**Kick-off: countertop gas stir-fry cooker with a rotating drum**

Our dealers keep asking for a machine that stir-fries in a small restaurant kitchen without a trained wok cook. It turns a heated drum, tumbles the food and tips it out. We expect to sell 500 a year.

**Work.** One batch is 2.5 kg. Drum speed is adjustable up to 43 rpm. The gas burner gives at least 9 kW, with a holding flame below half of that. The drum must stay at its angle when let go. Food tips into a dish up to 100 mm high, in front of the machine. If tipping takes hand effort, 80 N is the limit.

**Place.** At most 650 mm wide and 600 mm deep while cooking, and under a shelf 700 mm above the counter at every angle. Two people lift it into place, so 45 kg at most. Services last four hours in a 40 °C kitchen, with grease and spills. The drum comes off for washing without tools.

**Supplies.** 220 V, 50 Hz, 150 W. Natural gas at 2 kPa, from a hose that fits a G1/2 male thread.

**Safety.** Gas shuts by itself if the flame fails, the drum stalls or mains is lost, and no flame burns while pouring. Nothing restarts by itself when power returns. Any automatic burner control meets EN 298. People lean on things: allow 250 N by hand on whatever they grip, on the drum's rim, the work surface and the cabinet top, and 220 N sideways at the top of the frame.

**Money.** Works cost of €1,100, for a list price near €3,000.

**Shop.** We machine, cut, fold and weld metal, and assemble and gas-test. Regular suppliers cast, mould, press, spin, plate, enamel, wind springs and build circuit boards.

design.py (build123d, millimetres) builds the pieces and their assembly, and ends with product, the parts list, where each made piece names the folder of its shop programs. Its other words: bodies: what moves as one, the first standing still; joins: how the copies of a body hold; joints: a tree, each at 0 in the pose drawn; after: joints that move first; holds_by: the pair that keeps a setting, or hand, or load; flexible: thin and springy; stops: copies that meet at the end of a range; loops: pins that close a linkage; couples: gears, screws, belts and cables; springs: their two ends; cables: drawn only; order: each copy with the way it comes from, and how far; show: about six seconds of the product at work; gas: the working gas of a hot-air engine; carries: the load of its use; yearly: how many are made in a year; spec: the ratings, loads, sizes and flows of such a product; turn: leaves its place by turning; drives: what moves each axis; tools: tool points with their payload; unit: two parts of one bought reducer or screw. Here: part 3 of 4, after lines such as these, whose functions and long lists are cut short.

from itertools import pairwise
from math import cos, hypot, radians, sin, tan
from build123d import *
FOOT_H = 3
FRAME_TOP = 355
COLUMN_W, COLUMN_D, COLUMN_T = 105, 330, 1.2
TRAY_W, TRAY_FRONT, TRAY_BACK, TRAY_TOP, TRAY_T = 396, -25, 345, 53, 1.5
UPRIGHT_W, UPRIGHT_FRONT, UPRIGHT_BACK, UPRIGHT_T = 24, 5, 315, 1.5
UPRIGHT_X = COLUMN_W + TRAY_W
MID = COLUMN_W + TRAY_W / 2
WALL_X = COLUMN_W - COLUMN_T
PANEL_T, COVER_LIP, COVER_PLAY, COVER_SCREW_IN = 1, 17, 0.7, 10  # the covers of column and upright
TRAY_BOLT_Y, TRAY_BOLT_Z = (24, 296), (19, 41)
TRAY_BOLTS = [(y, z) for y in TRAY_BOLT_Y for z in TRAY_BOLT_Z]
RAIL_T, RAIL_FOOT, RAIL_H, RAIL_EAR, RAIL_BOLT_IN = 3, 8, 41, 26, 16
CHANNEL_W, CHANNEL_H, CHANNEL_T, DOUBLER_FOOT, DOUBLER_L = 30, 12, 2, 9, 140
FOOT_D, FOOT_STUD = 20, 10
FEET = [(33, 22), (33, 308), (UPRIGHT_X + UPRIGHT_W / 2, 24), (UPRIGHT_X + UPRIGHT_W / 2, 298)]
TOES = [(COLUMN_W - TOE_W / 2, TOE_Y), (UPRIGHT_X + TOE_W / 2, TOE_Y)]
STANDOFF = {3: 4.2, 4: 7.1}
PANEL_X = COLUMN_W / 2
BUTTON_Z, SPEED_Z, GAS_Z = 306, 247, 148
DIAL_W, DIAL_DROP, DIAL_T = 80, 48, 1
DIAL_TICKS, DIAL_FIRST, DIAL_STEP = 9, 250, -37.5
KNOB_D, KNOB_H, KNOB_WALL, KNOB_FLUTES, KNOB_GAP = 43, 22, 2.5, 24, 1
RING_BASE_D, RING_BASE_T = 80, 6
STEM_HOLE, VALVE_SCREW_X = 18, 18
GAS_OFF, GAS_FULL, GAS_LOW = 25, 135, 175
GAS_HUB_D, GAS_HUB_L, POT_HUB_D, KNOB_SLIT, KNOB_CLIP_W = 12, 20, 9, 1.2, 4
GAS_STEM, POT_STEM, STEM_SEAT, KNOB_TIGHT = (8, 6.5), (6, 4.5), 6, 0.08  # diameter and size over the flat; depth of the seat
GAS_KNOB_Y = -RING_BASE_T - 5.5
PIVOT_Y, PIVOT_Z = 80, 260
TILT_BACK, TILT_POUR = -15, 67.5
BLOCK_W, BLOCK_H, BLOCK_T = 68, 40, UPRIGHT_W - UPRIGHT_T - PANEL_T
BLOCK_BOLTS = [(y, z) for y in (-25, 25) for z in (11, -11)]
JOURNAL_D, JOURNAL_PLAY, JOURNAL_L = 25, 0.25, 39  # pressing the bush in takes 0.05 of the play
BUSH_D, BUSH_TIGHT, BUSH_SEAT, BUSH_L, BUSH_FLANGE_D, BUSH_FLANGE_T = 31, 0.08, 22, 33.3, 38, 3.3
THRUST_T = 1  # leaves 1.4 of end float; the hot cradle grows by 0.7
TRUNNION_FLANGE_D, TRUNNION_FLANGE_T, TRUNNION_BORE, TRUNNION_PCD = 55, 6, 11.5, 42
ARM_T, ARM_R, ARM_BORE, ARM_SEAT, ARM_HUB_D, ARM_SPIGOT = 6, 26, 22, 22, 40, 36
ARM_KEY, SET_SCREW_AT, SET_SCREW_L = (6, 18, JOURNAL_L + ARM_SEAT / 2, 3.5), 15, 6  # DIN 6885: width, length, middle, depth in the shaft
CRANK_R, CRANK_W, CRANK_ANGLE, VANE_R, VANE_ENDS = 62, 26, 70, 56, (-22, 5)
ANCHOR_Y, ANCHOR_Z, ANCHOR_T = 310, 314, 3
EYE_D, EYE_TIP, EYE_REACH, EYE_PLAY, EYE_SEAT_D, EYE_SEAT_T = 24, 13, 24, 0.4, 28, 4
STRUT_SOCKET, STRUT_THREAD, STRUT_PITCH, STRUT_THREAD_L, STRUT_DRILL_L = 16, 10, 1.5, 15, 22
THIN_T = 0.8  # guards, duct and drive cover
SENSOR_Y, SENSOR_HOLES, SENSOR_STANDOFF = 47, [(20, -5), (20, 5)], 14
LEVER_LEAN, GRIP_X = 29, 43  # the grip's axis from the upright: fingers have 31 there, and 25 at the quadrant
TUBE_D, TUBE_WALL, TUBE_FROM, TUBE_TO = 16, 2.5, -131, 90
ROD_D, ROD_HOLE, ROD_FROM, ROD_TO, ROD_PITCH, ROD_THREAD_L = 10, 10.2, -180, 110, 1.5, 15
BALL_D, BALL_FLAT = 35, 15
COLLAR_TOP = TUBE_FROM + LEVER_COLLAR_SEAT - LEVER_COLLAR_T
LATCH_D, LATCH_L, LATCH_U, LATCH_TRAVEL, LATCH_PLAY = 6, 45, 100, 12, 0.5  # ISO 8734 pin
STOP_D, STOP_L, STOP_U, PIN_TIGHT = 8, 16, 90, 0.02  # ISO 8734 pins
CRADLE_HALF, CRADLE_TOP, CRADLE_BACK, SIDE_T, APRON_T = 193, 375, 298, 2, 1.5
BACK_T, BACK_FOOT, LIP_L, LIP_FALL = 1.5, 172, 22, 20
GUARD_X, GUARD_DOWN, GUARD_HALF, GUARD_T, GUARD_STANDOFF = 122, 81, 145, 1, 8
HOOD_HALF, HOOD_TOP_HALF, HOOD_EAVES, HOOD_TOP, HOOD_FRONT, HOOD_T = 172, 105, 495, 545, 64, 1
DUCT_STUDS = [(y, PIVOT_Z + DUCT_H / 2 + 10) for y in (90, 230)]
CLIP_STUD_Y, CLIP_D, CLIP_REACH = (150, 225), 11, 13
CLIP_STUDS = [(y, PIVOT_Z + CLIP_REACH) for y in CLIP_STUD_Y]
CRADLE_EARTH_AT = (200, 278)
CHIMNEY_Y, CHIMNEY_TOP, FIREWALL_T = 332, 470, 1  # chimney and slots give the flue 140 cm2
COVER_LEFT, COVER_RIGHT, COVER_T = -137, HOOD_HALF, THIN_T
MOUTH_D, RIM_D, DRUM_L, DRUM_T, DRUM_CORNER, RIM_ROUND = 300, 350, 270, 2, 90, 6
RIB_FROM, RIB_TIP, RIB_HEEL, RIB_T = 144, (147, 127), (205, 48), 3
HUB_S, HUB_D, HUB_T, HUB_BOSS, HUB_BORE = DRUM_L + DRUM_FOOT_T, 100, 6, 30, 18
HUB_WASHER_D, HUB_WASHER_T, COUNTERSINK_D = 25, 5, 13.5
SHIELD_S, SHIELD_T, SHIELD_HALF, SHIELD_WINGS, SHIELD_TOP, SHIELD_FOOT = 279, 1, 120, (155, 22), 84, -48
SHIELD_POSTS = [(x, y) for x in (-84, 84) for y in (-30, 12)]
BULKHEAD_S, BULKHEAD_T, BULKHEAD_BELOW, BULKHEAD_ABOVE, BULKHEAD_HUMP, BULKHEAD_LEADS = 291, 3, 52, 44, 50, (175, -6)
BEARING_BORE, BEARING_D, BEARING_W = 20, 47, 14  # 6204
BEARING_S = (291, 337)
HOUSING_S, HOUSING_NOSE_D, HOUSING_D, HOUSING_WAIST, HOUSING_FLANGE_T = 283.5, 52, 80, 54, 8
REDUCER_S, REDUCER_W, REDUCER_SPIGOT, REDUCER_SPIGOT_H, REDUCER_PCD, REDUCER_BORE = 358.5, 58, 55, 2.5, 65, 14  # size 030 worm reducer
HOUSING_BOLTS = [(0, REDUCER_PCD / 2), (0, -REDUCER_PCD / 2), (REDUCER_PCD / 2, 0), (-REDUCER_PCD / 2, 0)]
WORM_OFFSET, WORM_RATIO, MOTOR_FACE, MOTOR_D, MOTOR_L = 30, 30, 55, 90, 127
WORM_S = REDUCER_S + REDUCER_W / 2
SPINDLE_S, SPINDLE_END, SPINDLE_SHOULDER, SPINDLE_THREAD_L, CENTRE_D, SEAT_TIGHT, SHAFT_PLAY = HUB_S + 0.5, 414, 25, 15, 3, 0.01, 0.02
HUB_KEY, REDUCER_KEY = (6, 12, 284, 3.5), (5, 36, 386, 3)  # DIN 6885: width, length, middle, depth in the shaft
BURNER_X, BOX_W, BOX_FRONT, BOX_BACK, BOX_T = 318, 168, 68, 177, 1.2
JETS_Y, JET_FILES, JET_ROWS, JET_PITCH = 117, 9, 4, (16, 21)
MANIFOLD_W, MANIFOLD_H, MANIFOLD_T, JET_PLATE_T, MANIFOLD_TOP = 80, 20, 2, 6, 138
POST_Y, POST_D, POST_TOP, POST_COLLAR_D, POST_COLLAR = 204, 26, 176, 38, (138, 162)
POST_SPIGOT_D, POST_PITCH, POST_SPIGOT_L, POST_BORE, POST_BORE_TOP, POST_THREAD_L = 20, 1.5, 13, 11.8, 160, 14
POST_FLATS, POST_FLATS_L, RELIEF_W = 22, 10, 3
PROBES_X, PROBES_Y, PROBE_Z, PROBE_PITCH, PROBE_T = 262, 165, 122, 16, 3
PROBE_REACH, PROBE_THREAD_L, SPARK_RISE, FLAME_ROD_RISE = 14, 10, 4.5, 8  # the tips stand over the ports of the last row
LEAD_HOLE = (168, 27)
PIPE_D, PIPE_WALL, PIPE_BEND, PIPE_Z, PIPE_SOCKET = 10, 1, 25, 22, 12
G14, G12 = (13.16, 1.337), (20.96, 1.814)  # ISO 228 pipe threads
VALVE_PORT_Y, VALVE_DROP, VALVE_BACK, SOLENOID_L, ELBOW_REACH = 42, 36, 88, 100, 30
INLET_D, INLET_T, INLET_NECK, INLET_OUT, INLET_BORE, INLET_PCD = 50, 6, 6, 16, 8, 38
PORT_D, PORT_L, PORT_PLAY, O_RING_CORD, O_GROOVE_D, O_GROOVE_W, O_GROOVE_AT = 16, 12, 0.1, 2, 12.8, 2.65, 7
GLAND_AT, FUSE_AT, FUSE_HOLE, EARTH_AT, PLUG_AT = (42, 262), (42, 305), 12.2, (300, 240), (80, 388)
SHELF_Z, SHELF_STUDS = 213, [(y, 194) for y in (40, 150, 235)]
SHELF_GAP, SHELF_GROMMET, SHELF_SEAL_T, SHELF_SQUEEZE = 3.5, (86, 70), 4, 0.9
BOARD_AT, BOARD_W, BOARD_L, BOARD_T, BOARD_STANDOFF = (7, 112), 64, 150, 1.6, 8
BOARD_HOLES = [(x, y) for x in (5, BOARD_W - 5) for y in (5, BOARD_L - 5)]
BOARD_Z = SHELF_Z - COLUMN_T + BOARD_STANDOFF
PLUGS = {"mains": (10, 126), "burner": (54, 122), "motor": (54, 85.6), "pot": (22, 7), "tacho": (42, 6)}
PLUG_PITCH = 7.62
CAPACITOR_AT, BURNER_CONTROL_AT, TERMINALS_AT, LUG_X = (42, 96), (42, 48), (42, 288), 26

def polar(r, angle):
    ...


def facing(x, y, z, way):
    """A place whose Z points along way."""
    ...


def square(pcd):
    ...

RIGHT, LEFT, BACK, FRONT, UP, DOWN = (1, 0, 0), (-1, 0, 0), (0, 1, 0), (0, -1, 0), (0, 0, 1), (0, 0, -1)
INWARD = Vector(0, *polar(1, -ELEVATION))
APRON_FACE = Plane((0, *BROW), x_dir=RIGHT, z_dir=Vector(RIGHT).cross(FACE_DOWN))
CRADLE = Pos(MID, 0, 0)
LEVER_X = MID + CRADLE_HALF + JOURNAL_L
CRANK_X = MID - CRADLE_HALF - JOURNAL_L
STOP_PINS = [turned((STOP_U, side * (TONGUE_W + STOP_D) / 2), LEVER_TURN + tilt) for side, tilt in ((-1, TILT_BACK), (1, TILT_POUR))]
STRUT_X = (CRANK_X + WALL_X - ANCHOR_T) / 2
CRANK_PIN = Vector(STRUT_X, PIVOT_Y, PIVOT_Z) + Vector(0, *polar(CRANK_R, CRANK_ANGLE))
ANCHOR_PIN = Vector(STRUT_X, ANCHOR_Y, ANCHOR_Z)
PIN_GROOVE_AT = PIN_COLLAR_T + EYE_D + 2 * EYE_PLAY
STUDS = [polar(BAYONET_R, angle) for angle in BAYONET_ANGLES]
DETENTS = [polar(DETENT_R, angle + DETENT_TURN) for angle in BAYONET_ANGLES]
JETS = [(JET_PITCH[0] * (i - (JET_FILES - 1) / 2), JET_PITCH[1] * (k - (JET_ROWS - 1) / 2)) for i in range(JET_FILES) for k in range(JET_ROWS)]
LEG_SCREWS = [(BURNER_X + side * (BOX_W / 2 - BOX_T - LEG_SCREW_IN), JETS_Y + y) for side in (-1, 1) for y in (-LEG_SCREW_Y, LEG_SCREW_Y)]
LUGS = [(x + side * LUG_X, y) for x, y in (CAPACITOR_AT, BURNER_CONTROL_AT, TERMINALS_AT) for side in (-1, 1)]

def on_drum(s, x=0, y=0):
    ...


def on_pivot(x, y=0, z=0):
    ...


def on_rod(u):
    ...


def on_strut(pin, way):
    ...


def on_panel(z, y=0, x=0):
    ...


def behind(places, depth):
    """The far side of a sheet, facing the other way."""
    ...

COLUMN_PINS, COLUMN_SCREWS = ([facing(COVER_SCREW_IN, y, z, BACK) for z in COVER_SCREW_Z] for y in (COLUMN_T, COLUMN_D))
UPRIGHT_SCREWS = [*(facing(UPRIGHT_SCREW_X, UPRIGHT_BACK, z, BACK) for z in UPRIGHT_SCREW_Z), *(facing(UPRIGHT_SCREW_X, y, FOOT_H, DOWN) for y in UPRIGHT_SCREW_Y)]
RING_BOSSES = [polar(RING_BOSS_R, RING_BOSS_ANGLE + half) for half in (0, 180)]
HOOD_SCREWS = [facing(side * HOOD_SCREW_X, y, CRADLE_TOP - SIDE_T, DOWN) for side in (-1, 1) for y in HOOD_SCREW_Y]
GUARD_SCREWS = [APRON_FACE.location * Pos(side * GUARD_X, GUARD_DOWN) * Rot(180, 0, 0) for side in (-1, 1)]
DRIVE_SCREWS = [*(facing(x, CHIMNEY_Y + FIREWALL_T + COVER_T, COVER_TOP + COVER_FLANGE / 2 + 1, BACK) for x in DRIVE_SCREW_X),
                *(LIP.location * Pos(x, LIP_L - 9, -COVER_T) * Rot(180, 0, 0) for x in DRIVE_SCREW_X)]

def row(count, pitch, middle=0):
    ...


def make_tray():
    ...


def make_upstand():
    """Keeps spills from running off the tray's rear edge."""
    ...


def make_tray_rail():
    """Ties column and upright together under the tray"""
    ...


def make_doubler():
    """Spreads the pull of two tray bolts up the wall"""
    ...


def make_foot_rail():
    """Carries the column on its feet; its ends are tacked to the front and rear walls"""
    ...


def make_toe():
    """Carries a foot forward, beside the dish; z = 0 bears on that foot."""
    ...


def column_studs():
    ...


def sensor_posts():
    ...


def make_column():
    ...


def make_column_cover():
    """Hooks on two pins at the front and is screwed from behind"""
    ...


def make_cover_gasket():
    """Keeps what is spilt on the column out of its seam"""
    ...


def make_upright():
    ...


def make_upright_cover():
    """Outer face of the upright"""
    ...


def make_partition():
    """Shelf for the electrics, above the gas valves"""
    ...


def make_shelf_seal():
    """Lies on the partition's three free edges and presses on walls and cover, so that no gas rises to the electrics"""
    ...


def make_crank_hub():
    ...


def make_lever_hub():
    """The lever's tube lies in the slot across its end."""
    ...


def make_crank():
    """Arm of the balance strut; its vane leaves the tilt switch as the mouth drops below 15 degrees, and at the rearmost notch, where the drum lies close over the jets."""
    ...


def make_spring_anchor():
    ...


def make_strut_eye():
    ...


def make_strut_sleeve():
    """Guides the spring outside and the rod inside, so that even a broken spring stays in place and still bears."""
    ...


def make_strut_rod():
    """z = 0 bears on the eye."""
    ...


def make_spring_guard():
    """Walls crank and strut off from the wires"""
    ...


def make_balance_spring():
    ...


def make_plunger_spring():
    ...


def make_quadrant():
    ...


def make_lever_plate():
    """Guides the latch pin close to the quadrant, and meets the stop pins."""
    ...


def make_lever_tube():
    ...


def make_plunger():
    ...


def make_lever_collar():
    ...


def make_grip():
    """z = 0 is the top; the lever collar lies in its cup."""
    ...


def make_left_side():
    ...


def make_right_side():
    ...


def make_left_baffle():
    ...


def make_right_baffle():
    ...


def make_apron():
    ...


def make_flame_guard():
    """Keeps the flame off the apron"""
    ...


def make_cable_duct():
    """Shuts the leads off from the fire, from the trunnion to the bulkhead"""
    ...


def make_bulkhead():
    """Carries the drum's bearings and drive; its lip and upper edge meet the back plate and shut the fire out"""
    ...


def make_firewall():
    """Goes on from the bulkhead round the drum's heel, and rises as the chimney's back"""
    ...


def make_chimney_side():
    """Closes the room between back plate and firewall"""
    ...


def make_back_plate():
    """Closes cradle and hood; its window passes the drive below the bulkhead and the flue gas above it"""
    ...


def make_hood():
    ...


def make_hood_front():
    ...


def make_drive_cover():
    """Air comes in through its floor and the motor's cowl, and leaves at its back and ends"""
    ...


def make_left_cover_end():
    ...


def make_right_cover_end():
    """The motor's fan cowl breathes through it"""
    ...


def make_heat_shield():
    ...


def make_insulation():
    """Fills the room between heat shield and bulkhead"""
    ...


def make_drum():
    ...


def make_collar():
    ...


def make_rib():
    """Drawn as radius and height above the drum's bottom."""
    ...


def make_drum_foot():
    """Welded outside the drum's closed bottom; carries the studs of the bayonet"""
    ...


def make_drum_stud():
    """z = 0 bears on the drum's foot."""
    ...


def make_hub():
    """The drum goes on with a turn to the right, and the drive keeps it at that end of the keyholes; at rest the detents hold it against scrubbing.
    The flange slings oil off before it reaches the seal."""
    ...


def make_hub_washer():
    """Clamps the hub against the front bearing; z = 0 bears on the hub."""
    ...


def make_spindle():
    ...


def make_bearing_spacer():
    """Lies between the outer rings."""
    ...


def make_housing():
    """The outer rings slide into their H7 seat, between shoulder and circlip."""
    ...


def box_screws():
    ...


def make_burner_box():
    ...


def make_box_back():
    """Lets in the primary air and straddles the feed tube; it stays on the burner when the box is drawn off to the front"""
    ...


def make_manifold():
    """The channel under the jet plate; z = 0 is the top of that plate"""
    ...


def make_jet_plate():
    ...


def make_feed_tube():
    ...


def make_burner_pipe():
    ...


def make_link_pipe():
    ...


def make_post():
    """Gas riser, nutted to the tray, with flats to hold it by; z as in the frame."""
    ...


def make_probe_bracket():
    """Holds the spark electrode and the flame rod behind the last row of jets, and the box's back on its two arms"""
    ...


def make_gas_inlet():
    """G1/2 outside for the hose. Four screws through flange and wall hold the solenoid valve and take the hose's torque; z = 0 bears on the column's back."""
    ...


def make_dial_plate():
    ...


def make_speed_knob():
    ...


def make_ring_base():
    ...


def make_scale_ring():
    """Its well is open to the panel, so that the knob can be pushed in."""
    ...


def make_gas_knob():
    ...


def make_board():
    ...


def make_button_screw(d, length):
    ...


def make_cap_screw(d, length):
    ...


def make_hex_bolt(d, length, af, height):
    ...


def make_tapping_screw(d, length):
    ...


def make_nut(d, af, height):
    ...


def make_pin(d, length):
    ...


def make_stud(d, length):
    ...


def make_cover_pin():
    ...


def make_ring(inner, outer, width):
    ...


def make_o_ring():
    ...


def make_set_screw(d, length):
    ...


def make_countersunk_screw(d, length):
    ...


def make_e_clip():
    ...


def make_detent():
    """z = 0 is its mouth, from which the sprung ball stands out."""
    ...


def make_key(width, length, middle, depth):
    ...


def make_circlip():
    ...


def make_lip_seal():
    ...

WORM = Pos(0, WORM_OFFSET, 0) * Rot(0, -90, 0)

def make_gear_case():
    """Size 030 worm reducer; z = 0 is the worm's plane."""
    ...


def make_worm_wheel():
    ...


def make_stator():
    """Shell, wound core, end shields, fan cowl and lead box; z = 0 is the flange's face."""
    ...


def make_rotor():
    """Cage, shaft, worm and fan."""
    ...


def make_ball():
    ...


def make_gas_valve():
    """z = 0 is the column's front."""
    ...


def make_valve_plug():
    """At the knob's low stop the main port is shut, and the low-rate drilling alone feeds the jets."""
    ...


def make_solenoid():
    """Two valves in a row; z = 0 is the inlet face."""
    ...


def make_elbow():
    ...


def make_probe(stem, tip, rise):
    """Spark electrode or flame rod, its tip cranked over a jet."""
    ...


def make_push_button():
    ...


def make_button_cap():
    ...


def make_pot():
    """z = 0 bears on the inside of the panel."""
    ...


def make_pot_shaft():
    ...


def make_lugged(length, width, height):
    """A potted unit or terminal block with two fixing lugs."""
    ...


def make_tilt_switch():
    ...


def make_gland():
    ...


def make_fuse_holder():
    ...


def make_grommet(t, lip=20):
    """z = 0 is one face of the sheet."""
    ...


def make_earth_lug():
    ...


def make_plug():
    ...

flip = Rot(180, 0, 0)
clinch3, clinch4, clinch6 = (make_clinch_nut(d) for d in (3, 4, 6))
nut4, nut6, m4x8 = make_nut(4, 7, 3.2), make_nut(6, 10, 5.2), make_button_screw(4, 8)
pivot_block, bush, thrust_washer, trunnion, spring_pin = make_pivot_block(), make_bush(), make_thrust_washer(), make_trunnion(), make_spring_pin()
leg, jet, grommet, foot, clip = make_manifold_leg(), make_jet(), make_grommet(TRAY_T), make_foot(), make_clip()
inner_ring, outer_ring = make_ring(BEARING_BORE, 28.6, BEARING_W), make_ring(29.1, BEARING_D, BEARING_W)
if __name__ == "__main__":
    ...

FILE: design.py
    m3x6, m3x25, m5x8, m6x12, m6x30 = (make_button_screw(d, length) for d, length in ((3, 6), (3, 25), (5, 8), (6, 12), (6, 30)))
    box_screw, m5x16, m6x20 = (make_cap_screw(d, length) for d, length in ((5, 8), (5, 16), (6, 20)))
    arm_key, set_screw, e_clip, drum_stud, detent, chimney_side = make_key(*ARM_KEY), make_set_screw(6, SET_SCREW_L), make_e_clip(), make_drum_stud(), make_detent(), make_chimney_side()
    tray_rail, doubler, cover_pin, toe = make_tray_rail(), make_doubler(), make_cover_pin(), make_toe()
    tray_bolt, ring_screw = make_hex_bolt(6, 12, 10, 4), make_tapping_screw(2.9, 9.5)
    earth_lug, lock_washer = make_earth_lug(), make_ring(4.3, 8, 0.5)
    stud4, stud6, stop_pin = make_stud(4, 10), make_stud(6, 16), make_pin(STOP_D, STOP_L)
    standoff3, standoff4, sensor_post = make_ring(3, STANDOFF[3], 8), make_ring(4, STANDOFF[4], BULKHEAD_S + BULKHEAD_T - SHIELD_S), make_ring(3, STANDOFF[3], SENSOR_STANDOFF)
    sides = [on_pivot(MID - CRADLE_HALF) * Rot(0, 180, 0), on_pivot(MID + CRADLE_HALF)]
    walls = [on_pivot(COLUMN_W) * Rot(0, 180, 0), on_pivot(UPRIGHT_X)]
    tray_bolts = [facing(x, y, z, way) for x, way in ((COLUMN_W + TRAY_T + RAIL_T, RIGHT), (UPRIGHT_X - TRAY_T - RAIL_T, LEFT)) for y, z in TRAY_BOLTS]
    trunnion_studs = [side * Pos(x, y) * flip for side in sides for x, y in square(TRUNNION_PCD)]
    clip_studs, duct_studs = ([Plane.YZ.offset(MID - CRADLE_HALF).location * Pos(stud) for stud in studs] for studs in (CLIP_STUDS, DUCT_STUDS))
    arm_hubs = [side * Pos(0, 0, JOURNAL_L) for side in sides]
    set_screws = [hub * facing(0, 0, SET_SCREW_AT, way) * Pos(0, 0, r + SET_SCREW_L)
                  for hub in arm_hubs for way, r in ((RIGHT, ARM_BORE / 2 + ARM_KEY[0] - ARM_KEY[3]), (BACK, (ARM_BORE - SHAFT_PLAY) / 2))]
    spring_pins = [Plane((x, pin.Y, pin.Z), x_dir=DOWN, z_dir=way).location for x, pin, way in ((WALL_X - ANCHOR_T, ANCHOR_PIN, LEFT), (CRANK_X, CRANK_PIN, RIGHT))]
    inlet = on_panel(GAS_Z, COLUMN_D) * flip
    earths = [Plane((WALL_X, *EARTH_AT), x_dir=BACK, z_dir=LEFT).location, Plane.YZ.offset(MID - CRADLE_HALF + SIDE_T).location * Pos(CRADLE_EARTH_AT)]
    probes = [Pos(x, PROBES_Y, PROBE_Z + PROBE_T) for x in row(2, PROBE_PITCH, PROBES_X)]
    board_holes = [Pos(BOARD_AT[0] + x, BOARD_AT[1] + y, BOARD_Z) for x, y in BOARD_HOLES]
    drum = on_drum(DRUM_L) * Rot(0, 180, 0)
    motor = on_drum(WORM_S) * WORM * Pos(0, 0, MOTOR_FACE)
    gland, fuse = (facing(x, COLUMN_D, z, BACK) for x, z in (GLAND_AT, FUSE_AT))
    assembly = Compound(children=[
        Location() * make_tray(),  # Tray-1
        Pos(MID, TRAY_BACK - 2 * TRAY_T, TRAY_TOP) * make_upstand(),  # Upstand-1
        Location() * make_column(),  # Column-1
        Location() * make_column_cover(),  # Column cover-1
        Pos(0, 0, FRAME_TOP - COLUMN_T - COVER_PLAY) * make_cover_gasket(),  # Cover gasket-1
        Location() * make_upright(),  # Upright-1
        Location() * make_upright_cover(),  # Upright cover-1
        Location() * make_partition(),  # Partition-1
        Pos(0, 0, SHELF_Z) * make_shelf_seal(),  # Shelf seal-1
        *[Pos(MID, y, RAIL_FOOT) * Rot(0, 0, angle) * Pos(0, RAIL_BOLT_IN, 0) * tray_rail for y, angle in zip(TRAY_BOLT_Y, (0, 180))],  # Tray rail
        *[Plane((x, y, DOUBLER_FOOT), x_dir=along, z_dir=way).location * doubler for x, along, way in ((WALL_X, FRONT, LEFT), (UPRIGHT_X + UPRIGHT_T, BACK, RIGHT)) for y in TRAY_BOLT_Y],  # Doubler
        Pos(FEET[0][0], COLUMN_T, FOOT_H + COLUMN_T) * make_foot_rail(),  # Foot rail-1
        *[Pos(x, y, FOOT_H) * toe for x, y in TOES],  # Toe
        *[Pos(x, y, FOOT_H) * foot for x, y in FEET + TOES],  # Foot
        *[Pos(x, y, FOOT_H + t) * clinch6 for (x, y), t in zip(FEET, 2 * [COLUMN_T + CHANNEL_T] + 2 * [UPRIGHT_T])],  # Foot nut
        *[place * tray_bolt for place in tray_bolts],  # Tray bolt
        *[place * clinch6 for bolts, t in ((tray_bolts[:4], COLUMN_T), (tray_bolts[4:], UPRIGHT_T)) for place in behind(bolts, RAIL_T + TRAY_T + t + CHANNEL_T)],  # Tray nut
        *[place * cover_pin for place in COLUMN_PINS],  # Cover pin
        *[place * m4x8 for place in COLUMN_SCREWS + UPRIGHT_SCREWS],  # Cover screw
        *[place * clinch4 for place in behind(COLUMN_SCREWS, COLUMN_T + PANEL_T) + behind(UPRIGHT_SCREWS, UPRIGHT_T + PANEL_T)],  # Cover nut
        *[place * stud4 for place in column_studs()],  # Wall stud
        *[place * Pos(0, 0, COLUMN_T + t) * nut4 for place, t in zip(column_studs(), 4 * [ANCHOR_T] + 3 * [COLUMN_T] + 2 * [THIN_T])],  # Wall nut
        *[on_pivot(x) * pivot_block for x in (WALL_X - BLOCK_T, UPRIGHT_X + UPRIGHT_T)],  # Pivot block
        *[wall * bush for wall in walls],  # Bush
        *[on_pivot(COLUMN_W, y, z) * m6x30 for y, z in BLOCK_BOLTS] + [on_pivot(UPRIGHT_X, y, z) * flip * m6x30 for y, z in BLOCK_BOLTS],  # Pivot bolt
        *[on_pivot(WALL_X - BLOCK_T, y, z) * flip * nut6 for y, z in BLOCK_BOLTS],  # Pivot nut
        on_pivot(UPRIGHT_X + UPRIGHT_W) * make_quadrant(),  # Quadrant-1
        *[on_pivot(UPRIGHT_X + UPRIGHT_W, y, z) * stop_pin for y, z in STOP_PINS],  # Stop pin
        on_pivot(WALL_X - ANCHOR_T, ANCHOR_Y - PIVOT_Y, ANCHOR_Z - PIVOT_Z) * make_spring_anchor(),  # Spring anchor-1
        *[place * spring_pin for place in spring_pins],  # Spring pin
        *[place * Pos(0, 0, PIN_GROOVE_AT) * e_clip for place in spring_pins],  # Spring pin clip
        on_strut(ANCHOR_PIN, -1) * make_strut_sleeve(),  # Strut sleeve-1
        on_strut(CRANK_PIN, 1) * make_strut_eye(),  # Strut eye-1
        on_strut(CRANK_PIN, 1) * Pos(0, 0, EYE_REACH + STRUT_SOCKET) * make_strut_rod(),  # Strut rod-1
        on_strut(CRANK_PIN, 1) * Pos(0, 0, EYE_REACH) * make_balance_spring(),  # Balance spring-1
        Location() * make_spring_guard(),  # Spring guard-1
        on_pivot(CRANK_X - ARM_T) * make_crank(),  # Crank-1
        arm_hubs[0] * make_crank_hub(),  # Crank hub-1
        arm_hubs[1] * make_lever_hub(),  # Lever hub-1
        *[side * Pos(ARM_BORE / 2, 0) * arm_key for side in sides],  # Arm key
        *[place * set_screw for place in set_screws],  # Set screw
        *[side * trunnion for side in sides],  # Trunnion
        *[wall * Pos(0, 0, -BUSH_FLANGE_T - THRUST_T) * thrust_washer for wall in walls],  # Thrust washer
        *[place * stud6 for place in trunnion_studs],  # Trunnion stud
        *[place * Pos(0, 0, SIDE_T + TRUNNION_FLANGE_T) * nut6 for place in trunnion_studs],  # Trunnion nut
        on_pivot(LEVER_X) * make_lever_plate(),  # Lever plate-1
        on_rod(TUBE_FROM) * make_lever_tube(),  # Lever tube-1
        on_rod(COLLAR_TOP + 1) * make_grip(),  # Grip-1
        on_rod(COLLAR_TOP) * make_lever_collar(),  # Lever collar-1
        on_rod(ROD_FROM) * make_plunger(),  # Plunger-1
        on_rod(ROD_FROM + ROD_THREAD_L) * make_plunger_spring(),  # Plunger spring-1
        on_rod(ROD_FROM + ROD_THREAD_L - BALL_FLAT) * make_ball(),  # Ball knob-1
        on_rod(LATCH_U) * Pos(1 - GRIP_X, 0, 0) * Rot(0, 90, 0) * make_pin(LATCH_D, LATCH_L),  # Latch pin-1
        CRADLE * make_left_side(),  # Left side-1
        CRADLE * make_right_side(),  # Right side-1
        CRADLE * make_left_baffle(),  # Left baffle-1
        CRADLE * make_right_baffle(),  # Right baffle-1
        CRADLE * make_apron(),  # Apron-1
        CRADLE * make_flame_guard(),  # Flame guard-1
        *[CRADLE * place * Pos(0, 0, -APRON_T - GUARD_STANDOFF) * standoff3 for place in GUARD_SCREWS],  # Guard standoff
        *[CRADLE * place * m3x6 for place in GUARD_SCREWS],  # Guard screw
        on_drum(BULKHEAD_S) * make_bulkhead(),  # Bulkhead-1
        CRADLE * make_back_plate(),  # Back plate-1
        CRADLE * make_firewall(),  # Firewall-1
        *[Plane.YZ.offset(MID + x).location * chimney_side for x in (COVER_LEFT, COVER_RIGHT - FIREWALL_T)],  # Chimney side
        CRADLE * make_hood(),  # Hood-1
        CRADLE * make_hood_front(),  # Hood front-1
        *[CRADLE * place * m4x8 for place in HOOD_SCREWS],  # Hood screw

        *[CRADLE * place * clinch4 for place in behind(HOOD_SCREWS, SIDE_T + HOOD_T)],  # Hood nut
        CRADLE * make_drive_cover(),  # Drive cover-1
        Plane.YZ.offset(MID + COVER_LEFT).location * make_left_cover_end(),  # Left cover end-1
        Plane.YZ.offset(MID + COVER_RIGHT - COVER_T).location * make_right_cover_end(),  # Right cover end-1
        *[CRADLE * place * m4x8 for place in DRIVE_SCREWS],  # Drive cover screw
        *[CRADLE * place * clinch4 for place in behind(DRIVE_SCREWS[:3], COVER_T + FIREWALL_T) + behind(DRIVE_SCREWS[3:], COVER_T + BACK_T)],  # Drive cover nut
        *[place * stud4 for place in clip_studs],  # Clip stud
        *[place * Pos(0, 0, SIDE_T) * clip for place in clip_studs],  # Cable clip
        *[place * Pos(0, 0, SIDE_T + 1) * nut4 for place in clip_studs],  # Clip nut
        CRADLE * make_cable_duct(),  # Cable duct-1
        *[place * stud4 for place in duct_studs],  # Duct stud
        *[place * Pos(0, 0, SIDE_T + THIN_T) * nut4 for place in duct_studs],  # Duct nut
        on_drum(BULKHEAD_S, *BULKHEAD_LEADS) * make_grommet(BULKHEAD_T, 17.5),  # Bulkhead grommet-1
        on_drum(SHIELD_S) * make_insulation(),  # Insulation-1
        on_drum(SHIELD_S - SHIELD_T) * make_heat_shield(),  # Heat shield-1
        *[on_drum(BULKHEAD_S + BULKHEAD_T, x, y) * flip * standoff4 for x, y in SHIELD_POSTS],  # Shield standoff
        *[on_drum(SHIELD_S - SHIELD_T, x, y) * flip * m4x8 for x, y in SHIELD_POSTS],  # Shield screw
        on_drum(0) * make_housing(),  # Bearing housing-1
        *[on_drum(s) * outer_ring for s in BEARING_S],  # Bearing outer ring
        *[on_drum(s) * inner_ring for s in BEARING_S],  # Bearing inner ring
        on_drum(0) * make_bearing_spacer(),  # Bearing spacer-1
        on_drum(BEARING_S[1] + BEARING_W + 0.1) * make_circlip(),  # Circlip-1
        on_drum(HOUSING_S) * make_lip_seal(),  # Lip seal-1
        on_drum(0) * make_spindle(),  # Spindle-1
        on_drum(0, HUB_BORE / 2) * make_key(*HUB_KEY),  # Hub key-1
        on_drum(0, REDUCER_BORE / 2) * make_key(*REDUCER_KEY),  # Reducer key-1
        on_drum(WORM_S) * make_gear_case(),  # Gear case-1
        on_drum(WORM_S) * make_worm_wheel(),  # Worm wheel-1
        motor * make_stator(),  # Motor stator-1
        motor * make_rotor(),  # Motor rotor-1
        *[on_drum(REDUCER_S - HOUSING_FLANGE_T, x, y) * flip * m6x20 for x, y in square(REDUCER_PCD)],  # Reducer screw
        *[on_drum(BULKHEAD_S, x, y) * flip * m6x12 for x, y in HOUSING_BOLTS],  # Housing screw
        on_drum(0) * make_hub(),  # Hub-1
        drum * make_drum(),  # Drum-1
        on_drum(DRUM_T) * make_collar(),  # Drum collar-1
        drum * Plane.YZ.offset(-RIB_T / 2).location * make_rib(),  # Rib-1
        on_drum(0) * make_drum_foot(),  # Drum foot-1
        *[on_drum(HUB_S, x, y) * drum_stud for x, y in STUDS],  # Drum stud
        *[on_drum(HUB_S, x, y) * detent for x, y in DETENTS],  # Detent
        on_drum(HUB_S) * flip * make_hub_washer(),  # Hub washer-1
        on_drum(HUB_S - HUB_WASHER_T) * flip * make_countersunk_screw(6, 16),  # Hub screw-1
        Pos(BURNER_X, JETS_Y, MANIFOLD_TOP) * make_manifold(),  # Manifold-1
        Pos(BURNER_X, JETS_Y, MANIFOLD_TOP) * make_jet_plate(),  # Jet plate-1
        *[Pos(BURNER_X, JETS_Y, TRAY_TOP) * Rot(0, 0, angle) * Pos(BOX_T - BOX_W / 2, 0, 0) * leg for angle in (0, 180)],  # Manifold leg
        *[facing(x, y, TRAY_TOP - TRAY_T, DOWN) * m5x8 for x, y in LEG_SCREWS],  # Burner screw
        *[Pos(BURNER_X + x, JETS_Y + y, MANIFOLD_TOP) * jet for x, y in JETS],  # Jet
        Pos(BURNER_X, 0, 0) * make_feed_tube(),  # Feed tube-1
        Pos(BURNER_X, POST_Y, 0) * make_post(),  # Post-1
        facing(BURNER_X, POST_Y, TRAY_TOP - TRAY_T, DOWN) * make_nut(POST_SPIGOT_D, 30, 10),  # Post nut-1
        Pos(PROBES_X, PROBES_Y, PROBE_Z) * make_probe_bracket(),  # Probe bracket-1
        probes[0] * make_probe(6, 1.6, SPARK_RISE),  # Spark electrode-1
        probes[1] * make_probe(6, 2.5, FLAME_ROD_RISE),  # Flame rod-1
        *[place * nut6 for place in behind(probes, PROBE_T)],  # Probe nut
        Location() * make_burner_box(),  # Burner box-1
        Location() * make_box_back(),  # Box back-1
        *[place * box_screw for place in box_screws()],  # Box screw
        Pos(BURNER_X, POST_Y, PIPE_Z) * make_elbow(),  # Elbow-1
        Location() * make_burner_pipe(),  # Burner pipe-1
        on_panel(GAS_Z) * make_gas_valve(),  # Gas valve-1
        on_panel(GAS_Z) * Rot(0, 0, GAS_OFF) * make_valve_plug(),  # Valve plug-1
        facing(PANEL_X, VALVE_BACK - PIPE_SOCKET, GAS_Z, BACK) * make_link_pipe(),  # Link pipe-1
        on_panel(GAS_Z, COLUMN_D - COLUMN_T) * make_solenoid(),  # Solenoid valve-1
        inlet * make_gas_inlet(),  # Gas inlet-1
        inlet * Pos(0, 0, -O_GROOVE_AT) * make_o_ring(),  # O-ring-1
        *[inlet * Pos(x, y, INLET_T) * m5x16 for x, y in square(INLET_PCD)],  # Inlet screw
        on_panel(GAS_Z) * make_ring_base(),  # Ring base-1
        on_panel(GAS_Z, -RING_BASE_T) * make_scale_ring(),  # Scale ring-1
        *[on_panel(GAS_Z, COLUMN_T) * Pos(boss) * flip * ring_screw for boss in RING_BOSSES],  # Ring screw
        *[on_panel(GAS_Z, x=x) * m4x8 for x in (-VALVE_SCREW_X, VALVE_SCREW_X)],  # Valve screw
        on_panel(GAS_Z, GAS_KNOB_Y) * Rot(0, 0, GAS_OFF) * make_gas_knob(),  # Gas knob-1
        on_panel(GAS_Z, GAS_KNOB_Y + GAS_HUB_L - 0.5) * make_ring(GAS_HUB_D - 0.2, GAS_HUB_D + 0.6, KNOB_CLIP_W),  # Gas knob clip-1
        on_panel(SPEED_Z) * make_dial_plate(),  # Dial plate-1
        on_panel(SPEED_Z, COLUMN_T) * make_pot(),  # Speed pot-1
        on_panel(SPEED_Z, COLUMN_T) * Rot(0, 0, DIAL_FIRST) * make_pot_shaft(),  # Pot shaft-1
        on_panel(SPEED_Z, -DIAL_T) * make_nut(7, 10, 2),  # Pot nut-1
        on_panel(SPEED_Z, -DIAL_T - KNOB_GAP) * Rot(0, 0, DIAL_FIRST) * make_speed_knob(),  # Speed knob-1
        on_panel(SPEED_Z, -DIAL_T - KNOB_GAP) * Pos(0, 0, KNOB_H - KNOB_WALL - STEM_SEAT + 0.5) * make_ring(POT_HUB_D, POT_HUB_D + 0.8, KNOB_CLIP_W),  # Speed knob clip-1
        on_panel(BUTTON_Z) * make_push_button(),  # Main switch-1
        on_panel(BUTTON_Z) * make_button_cap(),  # Switch button-1
        on_panel(BUTTON_Z, COLUMN_T) * flip * Rot(0, 0, 30) * make_nut(19, 22, 3),  # Switch nut-1
        Pos(*BOARD_AT, BOARD_Z) * make_board(),  # Controller board-1
        *[place * Pos(0, 0, -BOARD_STANDOFF) * standoff3 for place in board_holes],  # Board standoff
        *[place * Pos(0, 0, BOARD_T) * m3x6 for place in board_holes],  # Board screw
        Pos(*CAPACITOR_AT, SHELF_Z) * make_lugged(40, 26, 20),  # Run capacitor-1
        Pos(*BURNER_CONTROL_AT, SHELF_Z) * make_lugged(42, 62, 20),  # Burner control-1
        Pos(*TERMINALS_AT, SHELF_Z) * make_lugged(36, 20, 15),  # Terminal block-1
        *[Pos(x, y, SHELF_Z + 2) * m3x6 for x, y in LUGS],  # Lug screw
        *[facing(x, y, SHELF_Z - COLUMN_T, DOWN) * clinch3 for x, y in LUGS],  # Lug nut
        on_pivot(COLUMN_W - SENSOR_STANDOFF, SENSOR_Y) * make_tilt_switch(),  # Tilt switch-1
        *[place * sensor_post for place in sensor_posts()],  # Switch standoff
        *[place * Pos(0, 0, SENSOR_STANDOFF + 18) * m3x25 for place in sensor_posts()],  # Switch screw
        *[place * Pos(0, 0, -t) * stud4 for place, t in zip(earths, (COLUMN_T, SIDE_T))],  # Earth stud
        *[place * lock_washer for place in earths],  # Earth lock washer
        *[place * Pos(0, 0, 0.5) * earth_lug for place in earths],  # Earth lug
        *[place * Pos(0, 0, 1.3) * nut4 for place in earths],  # Earth nut
        gland * make_gland(),  # Gland-1
        gland * Pos(0, 0, -COLUMN_T) * flip * make_nut(16, 22, 5),  # Gland nut-1
        fuse * make_fuse_holder(),  # Fuse holder-1
        fuse * Pos(0, 0, -COLUMN_T) * flip * make_nut(12, 15, 4),  # Fuse nut-1
        *[place * grommet for place in (Pos(PROBES_X, LEAD_HOLE[0], TRAY_TOP - TRAY_T), facing(WALL_X, *LEAD_HOLE, RIGHT), Pos(*SHELF_GROMMET, SHELF_Z - COLUMN_T))],  # Grommet
        Pos(*PLUG_AT, 0) * Rot(0, 0, -90) * make_plug(),  # Mains plug-1
    ])


def made(name, material, finish, **words):
    return {name: {"folder": name.lower().replace(" ", "_"), "material": material, "finish": finish, **words}}


def each(name, last, first=1):
    return [f"{name}-{k}" for k in range(first, last + 1)]


def one(*names):
    return [f"{name}-1" for name in names]


def joined(copies, to, how):
    return [[copy, to, how] for copy in copies]


def put(copies, way=UP, travel=60):
    return {"put": [copies] if isinstance(copies, str) else copies, "from": list(way), "travel": travel}


def led(copies, *moves):
    return {"put": [copies] if isinstance(copies, str) else copies, "path": [list(move) for move in moves]}


def group(name, first, *steps):
    return {"group": name, "steps": [{"put": [first]}, *steps]}


def thread(male, d, pitch, start, end, x=0, y=0):
    return {"male": male, "d": d, "pitch": pitch, "from": [x, y, start], "to": [x, y, end]}


def cable(d, finish, *points, fixed=99):
    """Runs through the points; those after the first few, if fixed is given, ride on the cradle."""
    spots = [Vector(p) for p in points]
    legs = [(b - a).normalized() for a, b in pairwise(spots)]
    ways = [legs[0], *((p / (b - a).length + q / (c - b).length).normalized() for (p, q), a, b, c in zip(pairwise(legs), spots, spots[1:], spots[2:])), legs[-1]]
    return {"d": d, "finish": finish, "through": [["frame" if k < fixed else "cradle", list(spot), list(way)] for k, (spot, way) in enumerate(zip(spots, ways))]}


def plug(name, pin=0):
    """Two points that rise out of a plug on the board."""
    (x, y), high = PLUGS[name], 7 if name == "pot" else 15.5
    return [(BOARD_AT[0] + x, BOARD_AT[1] + y + pin * PLUG_PITCH / 2, BOARD_Z + BOARD_T + z) for z in (high, high + 6)]


def through_shelf(x, y, at):
    """From the side of the burner control, at that y, down through the grommet; x, y: the offsets from its middle."""
    side, across, along = BURNER_CONTROL_AT[0] + 21, SHELF_GROMMET[0] + x, SHELF_GROMMET[1] + y
    return [(side, at, SHELF_Z + 14), (side + 7, at, SHELF_Z + 14), (across - 3, (at + 3 * along) / 4, SHELF_Z + 12), (across, along, SHELF_Z + 1), (across, along, SHELF_Z - 8)]


def on_control(x, y):
    """Two points that drop into a plug on the burner control."""
    return [(BURNER_CONTROL_AT[0] + x, BURNER_CONTROL_AT[1] + y, SHELF_Z + z) for z in (28, 20)]


def to_burner(side):
    """From the column under the tray, and up to a probe."""
    y, z, x = LEAD_HOLE[0] + 2.5 * side, LEAD_HOLE[1], PROBES_X + 2.5 * side
    return [(WALL_X - 8, y, z), (COLUMN_W + 8, y, z), (x - 30, y, z), (x, LEAD_HOLE[0], TRAY_TOP - 5), (x, LEAD_HOLE[0], TRAY_TOP + 8),
            *((PROBES_X + side * PROBE_PITCH / 2, PROBES_Y, PROBE_Z + PROBE_T - drop) for drop in (26, 16))]


def into_cradle(by, aside=0, clips=2):
    """Through the left trunnion into the duct, and through its clips; by, aside: the offsets from the middle of that way."""
    wall = MID - CRADLE_HALF + SIDE_T
    return [*((x, PIVOT_Y + aside, PIVOT_Z + by) for x in (42, 56, 110, 117)), *((wall + x - aside, PIVOT_Y + y, PIVOT_Z + by) for x, y in ((20, 6.5), (26, 22))),
            *((wall + CLIP_D / 2 + 1 - aside, y + step, PIVOT_Z + by) for y in CLIP_STUD_Y[:clips] for step in (-6, 6))]


def to_motor(by):
    """On through the bulkhead and the back plate's window, and over the reducer to the lead box."""
    return [*into_cradle(by), (123, 245, 264 + by), (127, 258, 266.5 + by), *(on_drum(BULKHEAD_S + s, BULKHEAD_LEADS[0], BULKHEAD_LEADS[1] + by).position for s in (-5, 7)),
            *((x, y + by, z + by) for x, y, z in ((138, 284, 236), (165, 286, 222), (195, 298, 222), (235, 350, 250))),
            *(on_drum(WORM_S - by, x, WORM_OFFSET + 56).position for x in (20, -40, -MOTOR_FACE - 30))]


STAINLESS, BRUSHED, BLACK, NONSTICK = "stainless steel 304", "stainless steel", "#141414 plastic", "#3b3c42 paint"
GEAR_MOTOR = "worm gear motor: 60 W 220 V capacitor motor with thermal cut-out, fan and tachogenerator, on a size 030 reducer 30:1"
GAS_COCK = "gas control valve with low-rate drilling and switch 250 V, 10 mm compression ends"
BEARING = "high-temperature ball bearing 6204-2Z C4, 20 x 47 x 14, 250 C"
MAIN_SWITCH, SPEED_POT = "latching push-button switch 19 mm, 250 V 5 A", "potentiometer 24 mm, 10 k, 6 mm flatted shaft"
OUTWARD, FACE_OUT = -INWARD, -APRON_FACE.z_dir
BATCH_AT = list(on_drum(DRUM_L - DRUM_CORNER, y=-MOUTH_D / 2).position)
STRUT_ENDS = [(ANCHOR_PIN - Vector(STRUT_X, PIVOT_Y, PIVOT_Z) - Vector(0, *polar(CRANK_R, CRANK_ANGLE + tilt))).rotate(Axis.X, -tilt) for tilt in (TILT_BACK, TILT_POUR)]  # as the crank sees the strut
TERMINALS = [(TERMINALS_AT[0] + x, TERMINALS_AT[1], SHELF_Z + 15) for x in (-11, 0, 11)]

product = {
    "name": "Countertop gas drum wok",
    "yearly": 500,
    "pieces": {
        **{name: entry for part in (
            "Tray", "Upstand", "Tray rail", "Toe", "Doubler", "Foot rail", "Column", "Column cover", "Upright", "Upright cover", "Partition", "Quadrant", "Spring anchor", "Spring pin", "Spring guard",
            "Trunnion", "Thrust washer", "Crank hub", "Lever hub", "Lever plate", "Lever tube", "Lever collar", "Plunger", "Left side", "Right side", "Left baffle", "Right baffle", "Apron", "Flame guard",
            "Cable duct", "Bulkhead", "Firewall", "Chimney side", "Back plate", "Hood", "Hood front", "Drive cover", "Left cover end", "Right cover end", "Hub", "Hub washer", "Drum stud",
            "Manifold", "Manifold leg", "Feed tube", "Post", "Probe bracket", "Burner box", "Box back", "Burner pipe", "Link pipe",
        ) for name, entry in made(part, STAINLESS, BRUSHED).items()},
        **made("Heat shield", "stainless steel 430", BRUSHED),
        **made("Crank", "stainless steel 430", BRUSHED),  # magnetic, for the tilt switch
        **made("Spindle", "stainless steel 420", BRUSHED),
        **made("Jet plate", STAINLESS, "#161616 paint"),
        **made("Pivot block", "aluminium 6061-T6", "aluminium"),
        **made("Bearing spacer", "aluminium 6061-T6", "aluminium"),
        **made("Bush", "phosphor bronze", "bronze"),
        **made("Balance spring", "spring steel", "blackened steel"),
        **made("Strut sleeve", "aluminium 6061-T6", "aluminium"),
        **made("Strut eye", "acetal (POM)", BLACK, threads=[thread(False, STRUT_THREAD, STRUT_PITCH, EYE_REACH + STRUT_SOCKET, EYE_REACH - 1)]),
        **made("Strut rod", STAINLESS, BRUSHED, threads=[thread(True, STRUT_THREAD, STRUT_PITCH, -RELIEF_W, -STRUT_THREAD_L)]),
        **made("Cover gasket", "foam", "black rubber"),  # closed-cell EPDM, self-adhesive
        **made("Shelf seal", "foam", "black rubber"),
        **made("Plunger spring", STAINLESS, BRUSHED),  # hard-drawn 302 spring wire
        **made("Bearing housing", "mild steel S235", "zinc steel"),
        "Drum": {"folder": "drum", "material": "steel DC01", "finish": NONSTICK, "inside": "#0d0d0e paint"},
        **made("Drum collar", "steel DC01", "#1a1a1c paint"),
        **made("Rib", "steel DC01", "#1a1a1c paint"),
        **made("Drum foot", "mild steel S235", NONSTICK),
        **made("Jet", "brass C360", "blackened steel"),
        **made("Gas inlet", "brass C360", "brass"),
        **made("Grip", "rubber EPDM", "black rubber"),
        **made("Dial plate", "aluminium 5052-H32", "#202022 paint"),
        **made("Speed knob", "ABS", BLACK),
        **made("Gas knob", "PA6-GF30", BLACK),
        **made("Scale ring", "PA6-GF30", "#d42532 plastic"),
        **made("Ring base", "acetal (POM)", BLACK),
        **made("Controller board", "FR4", "green plastic"),
        # Self-clinching fasteners are of the hardened 400-series grade that is sold for stainless sheet
        **{name: {"bought": size, "material": "stainless steel 420", "finish": BRUSHED} for size, names in {
            "CLINCH M3": ["Lug nut"], "CLINCH M4": ["Cover nut", "Hood nut", "Drive cover nut"], "CLINCH M6": ["Foot nut", "Tray nut"],
            "STUD M4x10": ["Wall stud", "Clip stud", "Duct stud", "Earth stud"], "STUD M6x16": ["Trunnion stud"],
            "STANDOFF M3x8": ["Guard standoff", "Board standoff"], "STANDOFF M3x14": ["Switch standoff"], "STANDOFF M4x15": ["Shield standoff"],
        }.items() for name in names},
        **{name: {"bought": size, "finish": BRUSHED} for size, names in {
            "ISO7380 M3x6": ["Guard screw", "Board screw", "Lug screw"], "ISO7380 M3x25": ["Switch screw"], "ISO7380 M4x8": ["Cover screw", "Hood screw", "Drive cover screw", "Shield screw", "Valve screw"],
            "TAPPING 2.9x9.5": ["Ring screw"], "ISO7380 M5x8": ["Burner screw"], "ISO7380 M6x12": ["Housing screw"], "ISO7380 M6x30": ["Pivot bolt"], "ISO10642 M6x16": ["Hub screw"], "ISO4026 M6x6": ["Set screw"],
            "ISO4762 M5x8": ["Box screw"], "ISO4762 M5x16": ["Inlet screw"], "ISO4017 M6x12": ["Tray bolt"], "ISO4762 M6x20": ["Reducer screw"],
            "ISO4032 M4": ["Wall nut", "Clip nut", "Duct nut", "Earth nut"], "ISO4032 M6": ["Pivot nut", "Trunnion nut", "Probe nut"], "ISO4035 M20x1.5": ["Post nut"],
        }.items() for name in names},
        "Stop pin": {"bought": "hardened dowel pin ISO 8734 8 x 16, stainless C1", "material": "stainless steel 420", "finish": BRUSHED, "grams": 6},
        "Latch pin": {"bought": "hardened dowel pin ISO 8734 6 x 45, stainless C1", "material": "stainless steel 420", "finish": BRUSHED, "grams": 10},
        "Cover pin": {"bought": "plain weld stud ISO 13918 UT 5 x 5", "material": STAINLESS, "finish": BRUSHED, "grams": 0.5},
        "O-ring": {"bought": "O-ring 12 x 2, NBR for gas to EN 549", "material": "rubber NBR", "finish": "black rubber", "grams": 0.2},
        "Detent": {"bought": "press-fit ball plunger 8 x 9, stainless, reinforced spring 24 to 45 N, 250 C", "material": STAINLESS, "finish": BRUSHED, "grams": 2},
        "Spring pin clip": {"bought": "E-clip DIN 6799 9", "material": "spring steel", "finish": "blackened steel", "grams": 1, "flexible": True},
        "Insulation": {"bought": "mineral fibre board 12 mm, 1000 C, cut to shape", "material": "ceramic", "finish": "#e8e4d8 plastic", "grams": 110},
        "Foot": {"bought": "rubber foot 20 x 3 with M6 stud", "material": "rubber", "finish": "black rubber", "grams": 5, "threads": [thread(True, 6, 1, 0, FOOT_STUD)]},
        "Ball knob": {"bought": "ball knob 35 M10, phenolic", "material": "bakelite", "finish": BLACK, "grams": 30, "threads": [thread(False, ROD_D, ROD_PITCH, BALL_FLAT, BALL_FLAT - ROD_THREAD_L)]},
        "Bearing outer ring": {"bought": BEARING, "material": "bearing steel 100Cr6", "finish": "steel", "grams": 70},
        "Bearing inner ring": {"bought": BEARING, "material": "bearing steel 100Cr6", "finish": "steel", "grams": 36},
        "Gas knob clip": {"bought": "spring clip ring for a knob hub, 11.8 x 4", "material": "spring steel", "finish": "blackened steel", "grams": 0.5, "flexible": True},
        "Speed knob clip": {"bought": "spring clip ring for a knob hub, 9 x 4", "material": "spring steel", "finish": "blackened steel", "grams": 0.4, "flexible": True},
        "Circlip": {"bought": "circlip DIN 472 47 x 1.75", "material": "spring steel", "finish": "blackened steel", "grams": 7, "flexible": True},
        "Lip seal": {"bought": "shaft seal 30 x 42 x 7, PTFE lip in a stainless case, runs dry, 260 C", "material": "PTFE", "finish": "grey plastic", "grams": 9, "flexible": True},
        "Hub key": {"bought": "parallel key DIN 6885 A 6 x 6 x 12", "material": STAINLESS, "finish": BRUSHED, "grams": 3},
        "Arm key": {"bought": "parallel key DIN 6885 A 6 x 6 x 18", "material": STAINLESS, "finish": BRUSHED, "grams": 5},
        "Reducer key": {"bought": "parallel key DIN 6885 A 5 x 5 x 36", "material": "steel C45", "finish": "steel", "grams": 7},
        "Gear case": {"bought": GEAR_MOTOR, "material": "aluminium A380", "finish": "#3c64a0 paint", "grams": 850,
                      "threads": [thread(False, 6, 1, -REDUCER_W / 2, 14 - REDUCER_W / 2, x, y) for x, y in square(REDUCER_PCD)]},
        "Worm wheel": {"bought": GEAR_MOTOR, "material": "phosphor bronze", "finish": "bronze", "grams": 300},
        "Motor stator": {"bought": GEAR_MOTOR, "material": "mild steel S235", "finish": "light grey paint", "grams": 1900},
        "Motor rotor": {"bought": GEAR_MOTOR, "material": "steel C45", "finish": "steel", "grams": 650},
        "Spark electrode": {"bought": "ceramic spark electrode M6", "material": "ceramic", "finish": "#303030 plastic", "grams": 8, "threads": [thread(True, 6, 1, 0, -PROBE_THREAD_L)]},
        "Flame rod": {"bought": "ceramic ionisation electrode M6", "material": "ceramic", "finish": "#303030 plastic", "grams": 8, "threads": [thread(True, 6, 1, 0, -PROBE_THREAD_L)]},
        "Elbow": {"bought": "adjustable compression elbow G1/4 x 10 mm with lock nut and O-ring, ISO 1179-3, for gas", "material": "brass CW617N", "finish": "brass", "grams": 60,
                  "threads": [thread(True, *G14, TRAY_TOP - POST_SPIGOT_L - PIPE_Z, TRAY_TOP - POST_SPIGOT_L - PIPE_Z + 10)]},
        "Gas valve": {"bought": GAS_COCK, "material": "brass CW617N", "finish": "brass", "grams": 260, "threads": [thread(False, 4, 0.7, -COLUMN_T, -14, x) for x in (-VALVE_SCREW_X, VALVE_SCREW_X)]},
        "Valve plug": {"bought": GAS_COCK, "material": "brass CW617N", "finish": "brass", "grams": 40},
        "Solenoid valve": {"bought": "double gas solenoid valve 220 V 12 W, normally closed, slow-opening, flanged inlet, 10 mm compression outlet", "material": "aluminium A380", "finish": "aluminium", "grams": 520,
                           "threads": [thread(False, 5, 0.8, 0, 12, x, y) for x, y in square(INLET_PCD)]},
        "Speed pot": {"bought": SPEED_POT, "material": "bakelite", "finish": "zinc steel", "grams": 14, "threads": [thread(True, 7, 0.75, 0, 6)]},
        "Pot shaft": {"bought": SPEED_POT, "material": "aluminium 6061-T6", "finish": "aluminium", "grams": 3},
        "Pot nut": {"bought": "panel nut M7 x 0.75", "material": "brass C360", "finish": "nickel", "grams": 1, "threads": [thread(False, 7, 0.75, 0, 2)]},
        "Main switch": {"bought": MAIN_SWITCH, "material": STAINLESS, "finish": "chrome", "grams": 22, "threads": [thread(True, 19, 1, 0, -16)]},
        "Switch button": {"bought": MAIN_SWITCH, "material": STAINLESS, "finish": BRUSHED, "grams": 4},
        "Switch nut": {"bought": "panel nut M19 x 1", "material": "brass C360", "finish": "nickel", "grams": 3, "threads": [thread(False, 19, 1, 0, 3)]},
        "Run capacitor": {"bought": "motor run capacitor CBB61 4 uF 450 V", "material": "PBT-GF30 V0", "finish": BLACK, "grams": 35},
        "Burner control": {"bought": "potted burner controller module EN 298 with igniter, 220 V 5 W: flame sensing, 3 s safety time, lock-out", "material": "PBT-GF30 V0", "finish": BLACK, "grams": 110},
        "Terminal block": {"bought": "mains terminal block, three ways, 450 V 15 A", "material": "PA6 V0", "finish": "white plastic", "grams": 20},
        "Tilt switch": {"bought": "inductive proximity switch SN04, two-wire 220 V 300 mA, normally open", "material": "ABS V0", "finish": "#e0a020 plastic", "grams": 25},
        "Earth lug": {"bought": "earth ring terminal M4", "material": "copper", "finish": "tin", "grams": 1},
        "Earth lock washer": {"bought": "toothed lock washer DIN 6797 M4", "material": STAINLESS, "finish": BRUSHED, "grams": 0.2},
        "Gland": {"bought": "GLAND M16", "finish": BLACK},
        "Gland nut": {"bought": "gland lock nut M16 x 1.5", "material": "PA6", "finish": BLACK, "grams": 2, "threads": [thread(False, 16, 1.5, 0, 5)]},
        "Fuse holder": {"bought": "panel fuse holder with fuse 5 x 20, T2A 250 V", "material": "bakelite", "finish": BLACK, "grams": 8, "threads": [thread(True, 12, 1, 0, -10)]},
        "Fuse nut": {"bought": "panel nut M12 x 1", "material": "PA6", "finish": BLACK, "grams": 1, "threads": [thread(False, 12, 1, 0, 4)]},
        **{name: {"bought": "silicone grommet 16 x 11", "material": "silicone", "finish": "black rubber", "grams": 1} for name in ("Grommet", "Bulkhead grommet")},
        "Cable clip": {"bought": "P-clip 11 mm", "material": STAINLESS, "finish": BRUSHED, "grams": 2},
        "Mains plug": {"bought": "earthed mains plug 250 V 10 A", "material": "PVC", "finish": BLACK, "grams": 35},
    },
    "bodies": {
        "frame": ["Tray-1"],
        "cradle": [
            *one("Left side", "Right side", "Left baffle", "Right baffle", "Apron", "Flame guard", "Bulkhead", "Firewall", "Back plate", "Hood", "Hood front", "Drive cover", "Left cover end", "Right cover end",
                 "Cable duct", "Bulkhead grommet", "Insulation", "Heat shield", "Bearing housing", "Bearing spacer", "Circlip", "Lip seal", "Gear case", "Motor stator", "Crank", "Crank hub",
                 "Lever plate", "Lever hub", "Lever tube", "Grip", "Lever collar", "Plunger spring"),
            "Spring pin-2", "Spring pin clip-2", "Earth stud-2", "Earth lock washer-2", "Earth lug-2", "Earth nut-2", *each("Chimney side", 2), *each("Arm key", 2), *each("Set screw", 4),
            *each("Trunnion", 2), *each("Thrust washer", 2), *each("Trunnion stud", 8), *each("Trunnion nut", 8), *each("Guard standoff", 2), *each("Guard screw", 2), *each("Duct stud", 2), *each("Duct nut", 2),
            *each("Hood screw", 4), *each("Hood nut", 4), *each("Drive cover screw", 6), *each("Drive cover nut", 6), *each("Clip stud", 2), *each("Cable clip", 2), *each("Clip nut", 2),
            *each("Shield standoff", 4), *each("Shield screw", 4), *each("Bearing outer ring", 2), *each("Housing screw", 4), *each("Reducer screw", 4)],
        "drum": [*one("Drum", "Drum collar", "Rib", "Drum foot", "Hub", "Hub washer", "Hub screw", "Hub key", "Spindle", "Reducer key", "Worm wheel"),
                 *each("Drum stud", 3), *each("Detent", 3), *each("Bearing inner ring", 2)],
        "strut rod": one("Strut eye", "Strut rod"),
        "strut sleeve": one("Strut sleeve", "Balance spring"),
        "rotor": ["Motor rotor-1"],
        "plunger": one("Plunger", "Ball knob", "Latch pin"),
        "gas knob": one("Gas knob", "Gas knob clip", "Valve plug"),
        "speed knob": one("Speed knob", "Speed knob clip", "Pot shaft"),
        "button": ["Switch button-1"],
    },
    "joins": [
        # Self-clinching nuts, studs and standoffs
        *joined([*each("Wall stud", 9), "Earth stud-1", *each("Switch standoff", 2)], "Column-1", "press"),
        *joined(each("Foot nut", 2), "Foot rail-1", "press"), *joined(each("Foot nut", 4, 3), "Upright-1", "press"),
        *(join for k in range(1, 5) for join in joined(each("Tray nut", 2 * k, 2 * k - 1), f"Doubler-{k}", "press")),
        *joined(each("Cover nut", 2), "Column cover-1", "press"), *joined(each("Cover nut", 6, 3), "Upright cover-1", "press"),
        *joined([*each("Board standoff", 4), *each("Lug nut", 6)], "Partition-1", "press"),
        *joined([*each("Trunnion stud", 4), *each("Clip stud", 2), *each("Duct stud", 2), "Earth stud-2"], "Left side-1", "press"), *joined(each("Trunnion stud", 8, 5), "Right side-1", "press"),
        *joined(each("Guard standoff", 2), "Flame guard-1", "press"), *joined(each("Shield standoff", 4), "Bulkhead-1", "press"),
        *joined(each("Hood nut", 4), "Hood-1", "press"), *joined(each("Drive cover nut", 3), "Firewall-1", "press"), *joined(each("Drive cover nut", 6, 4), "Back plate-1", "press"),
        # Spot and stud welds
        *joined([*each("Doubler", 2), "Foot rail-1", *each("Cover pin", 2)], "Column-1", "weld"), *joined(each("Doubler", 4, 3), "Upright-1", "weld"),
        *joined([*each("Tray rail", 2), "Upstand-1"], "Tray-1", "weld"), ["Left baffle-1", "Left side-1", "weld"], ["Right baffle-1", "Right side-1", "weld"],
        # TIG welds
        *joined(each("Toe", 2), "Tray-1", "weld"),
        *joined(one("Apron", "Bulkhead", "Back plate"), "Left side-1", "weld"), *joined(one("Apron", "Bulkhead", "Back plate"), "Right side-1", "weld"),
        ["Hood front-1", "Hood-1", "weld"], *joined(one("Left cover end", "Right cover end"), "Drive cover-1", "weld"),
        *joined(one("Firewall", "Back plate"), "Bulkhead-1", "weld"), *joined(each("Chimney side", 2), "Firewall-1", "weld"), *joined(each("Chimney side", 2), "Back plate-1", "weld"),
        *joined(one("Drum collar", "Rib", "Drum foot"), "Drum-1", "weld"), *joined(each("Drum stud", 3), "Drum foot-1", "weld"),
        *joined(one("Lever plate", "Lever tube"), "Lever hub-1", "weld"), *joined(["Crank hub-1", "Spring pin-2"], "Crank-1", "weld"), ["Spring pin-1", "Spring anchor-1", "weld"],
        *joined([*each("Manifold leg", 2), *one("Jet plate", "Feed tube", "Probe bracket")], "Manifold-1", "weld"), *joined(each("Manifold leg", 2), "Jet plate-1", "weld"),
        ["Post-1", "Feed tube-1", "weld"], ["Box back-1", "Probe bracket-1", "weld"],
        # Fits
        ["Bush-1", "Pivot block-1", "press"], ["Bush-2", "Pivot block-2", "press"], *joined(each("Stop pin", 2), "Quadrant-1", "press"), ["Latch pin-1", "Plunger-1", "press"],
        *joined(each("Bearing inner ring", 2), "Spindle-1", "press"), ["Lip seal-1", "Bearing housing-1", "press"], ["Circlip-1", "Bearing housing-1", "snap"],
        ["Gas knob clip-1", "Gas knob-1", "clamp"], ["Gas knob-1", "Valve plug-1", "press"], ["Speed knob clip-1", "Speed knob-1", "clamp"], ["Speed knob-1", "Pot shaft-1", "press"],
        *([f"Spring pin clip-{k}", f"Spring pin-{k}", "snap"] for k in (1, 2)), *joined(each("Detent", 3), "Hub-1", "press"),
        ["Grip-1", "Lever tube-1", "glue"], ["Dial plate-1", "Column-1", "glue"], ["Cover gasket-1", "Column cover-1", "glue"], ["Shelf seal-1", "Partition-1", "glue"],
        ["Grommet-1", "Tray-1", "snap"], ["Grommet-2", "Column-1", "snap"], ["Grommet-3", "Partition-1", "snap"], ["Bulkhead grommet-1", "Bulkhead-1", "snap"],
        # Compression fittings: a nut closes an olive on the pipe, and can be undone
        *joined(one("Gas valve", "Elbow"), "Burner pipe-1", "crimp"), *joined(one("Gas valve", "Solenoid valve"), "Link pipe-1", "crimp"),
        # The jets go in with gas thread sealant; ball, set screws and the fasteners of pivots, trunnions and drive with high-temperature thread locker
    ],
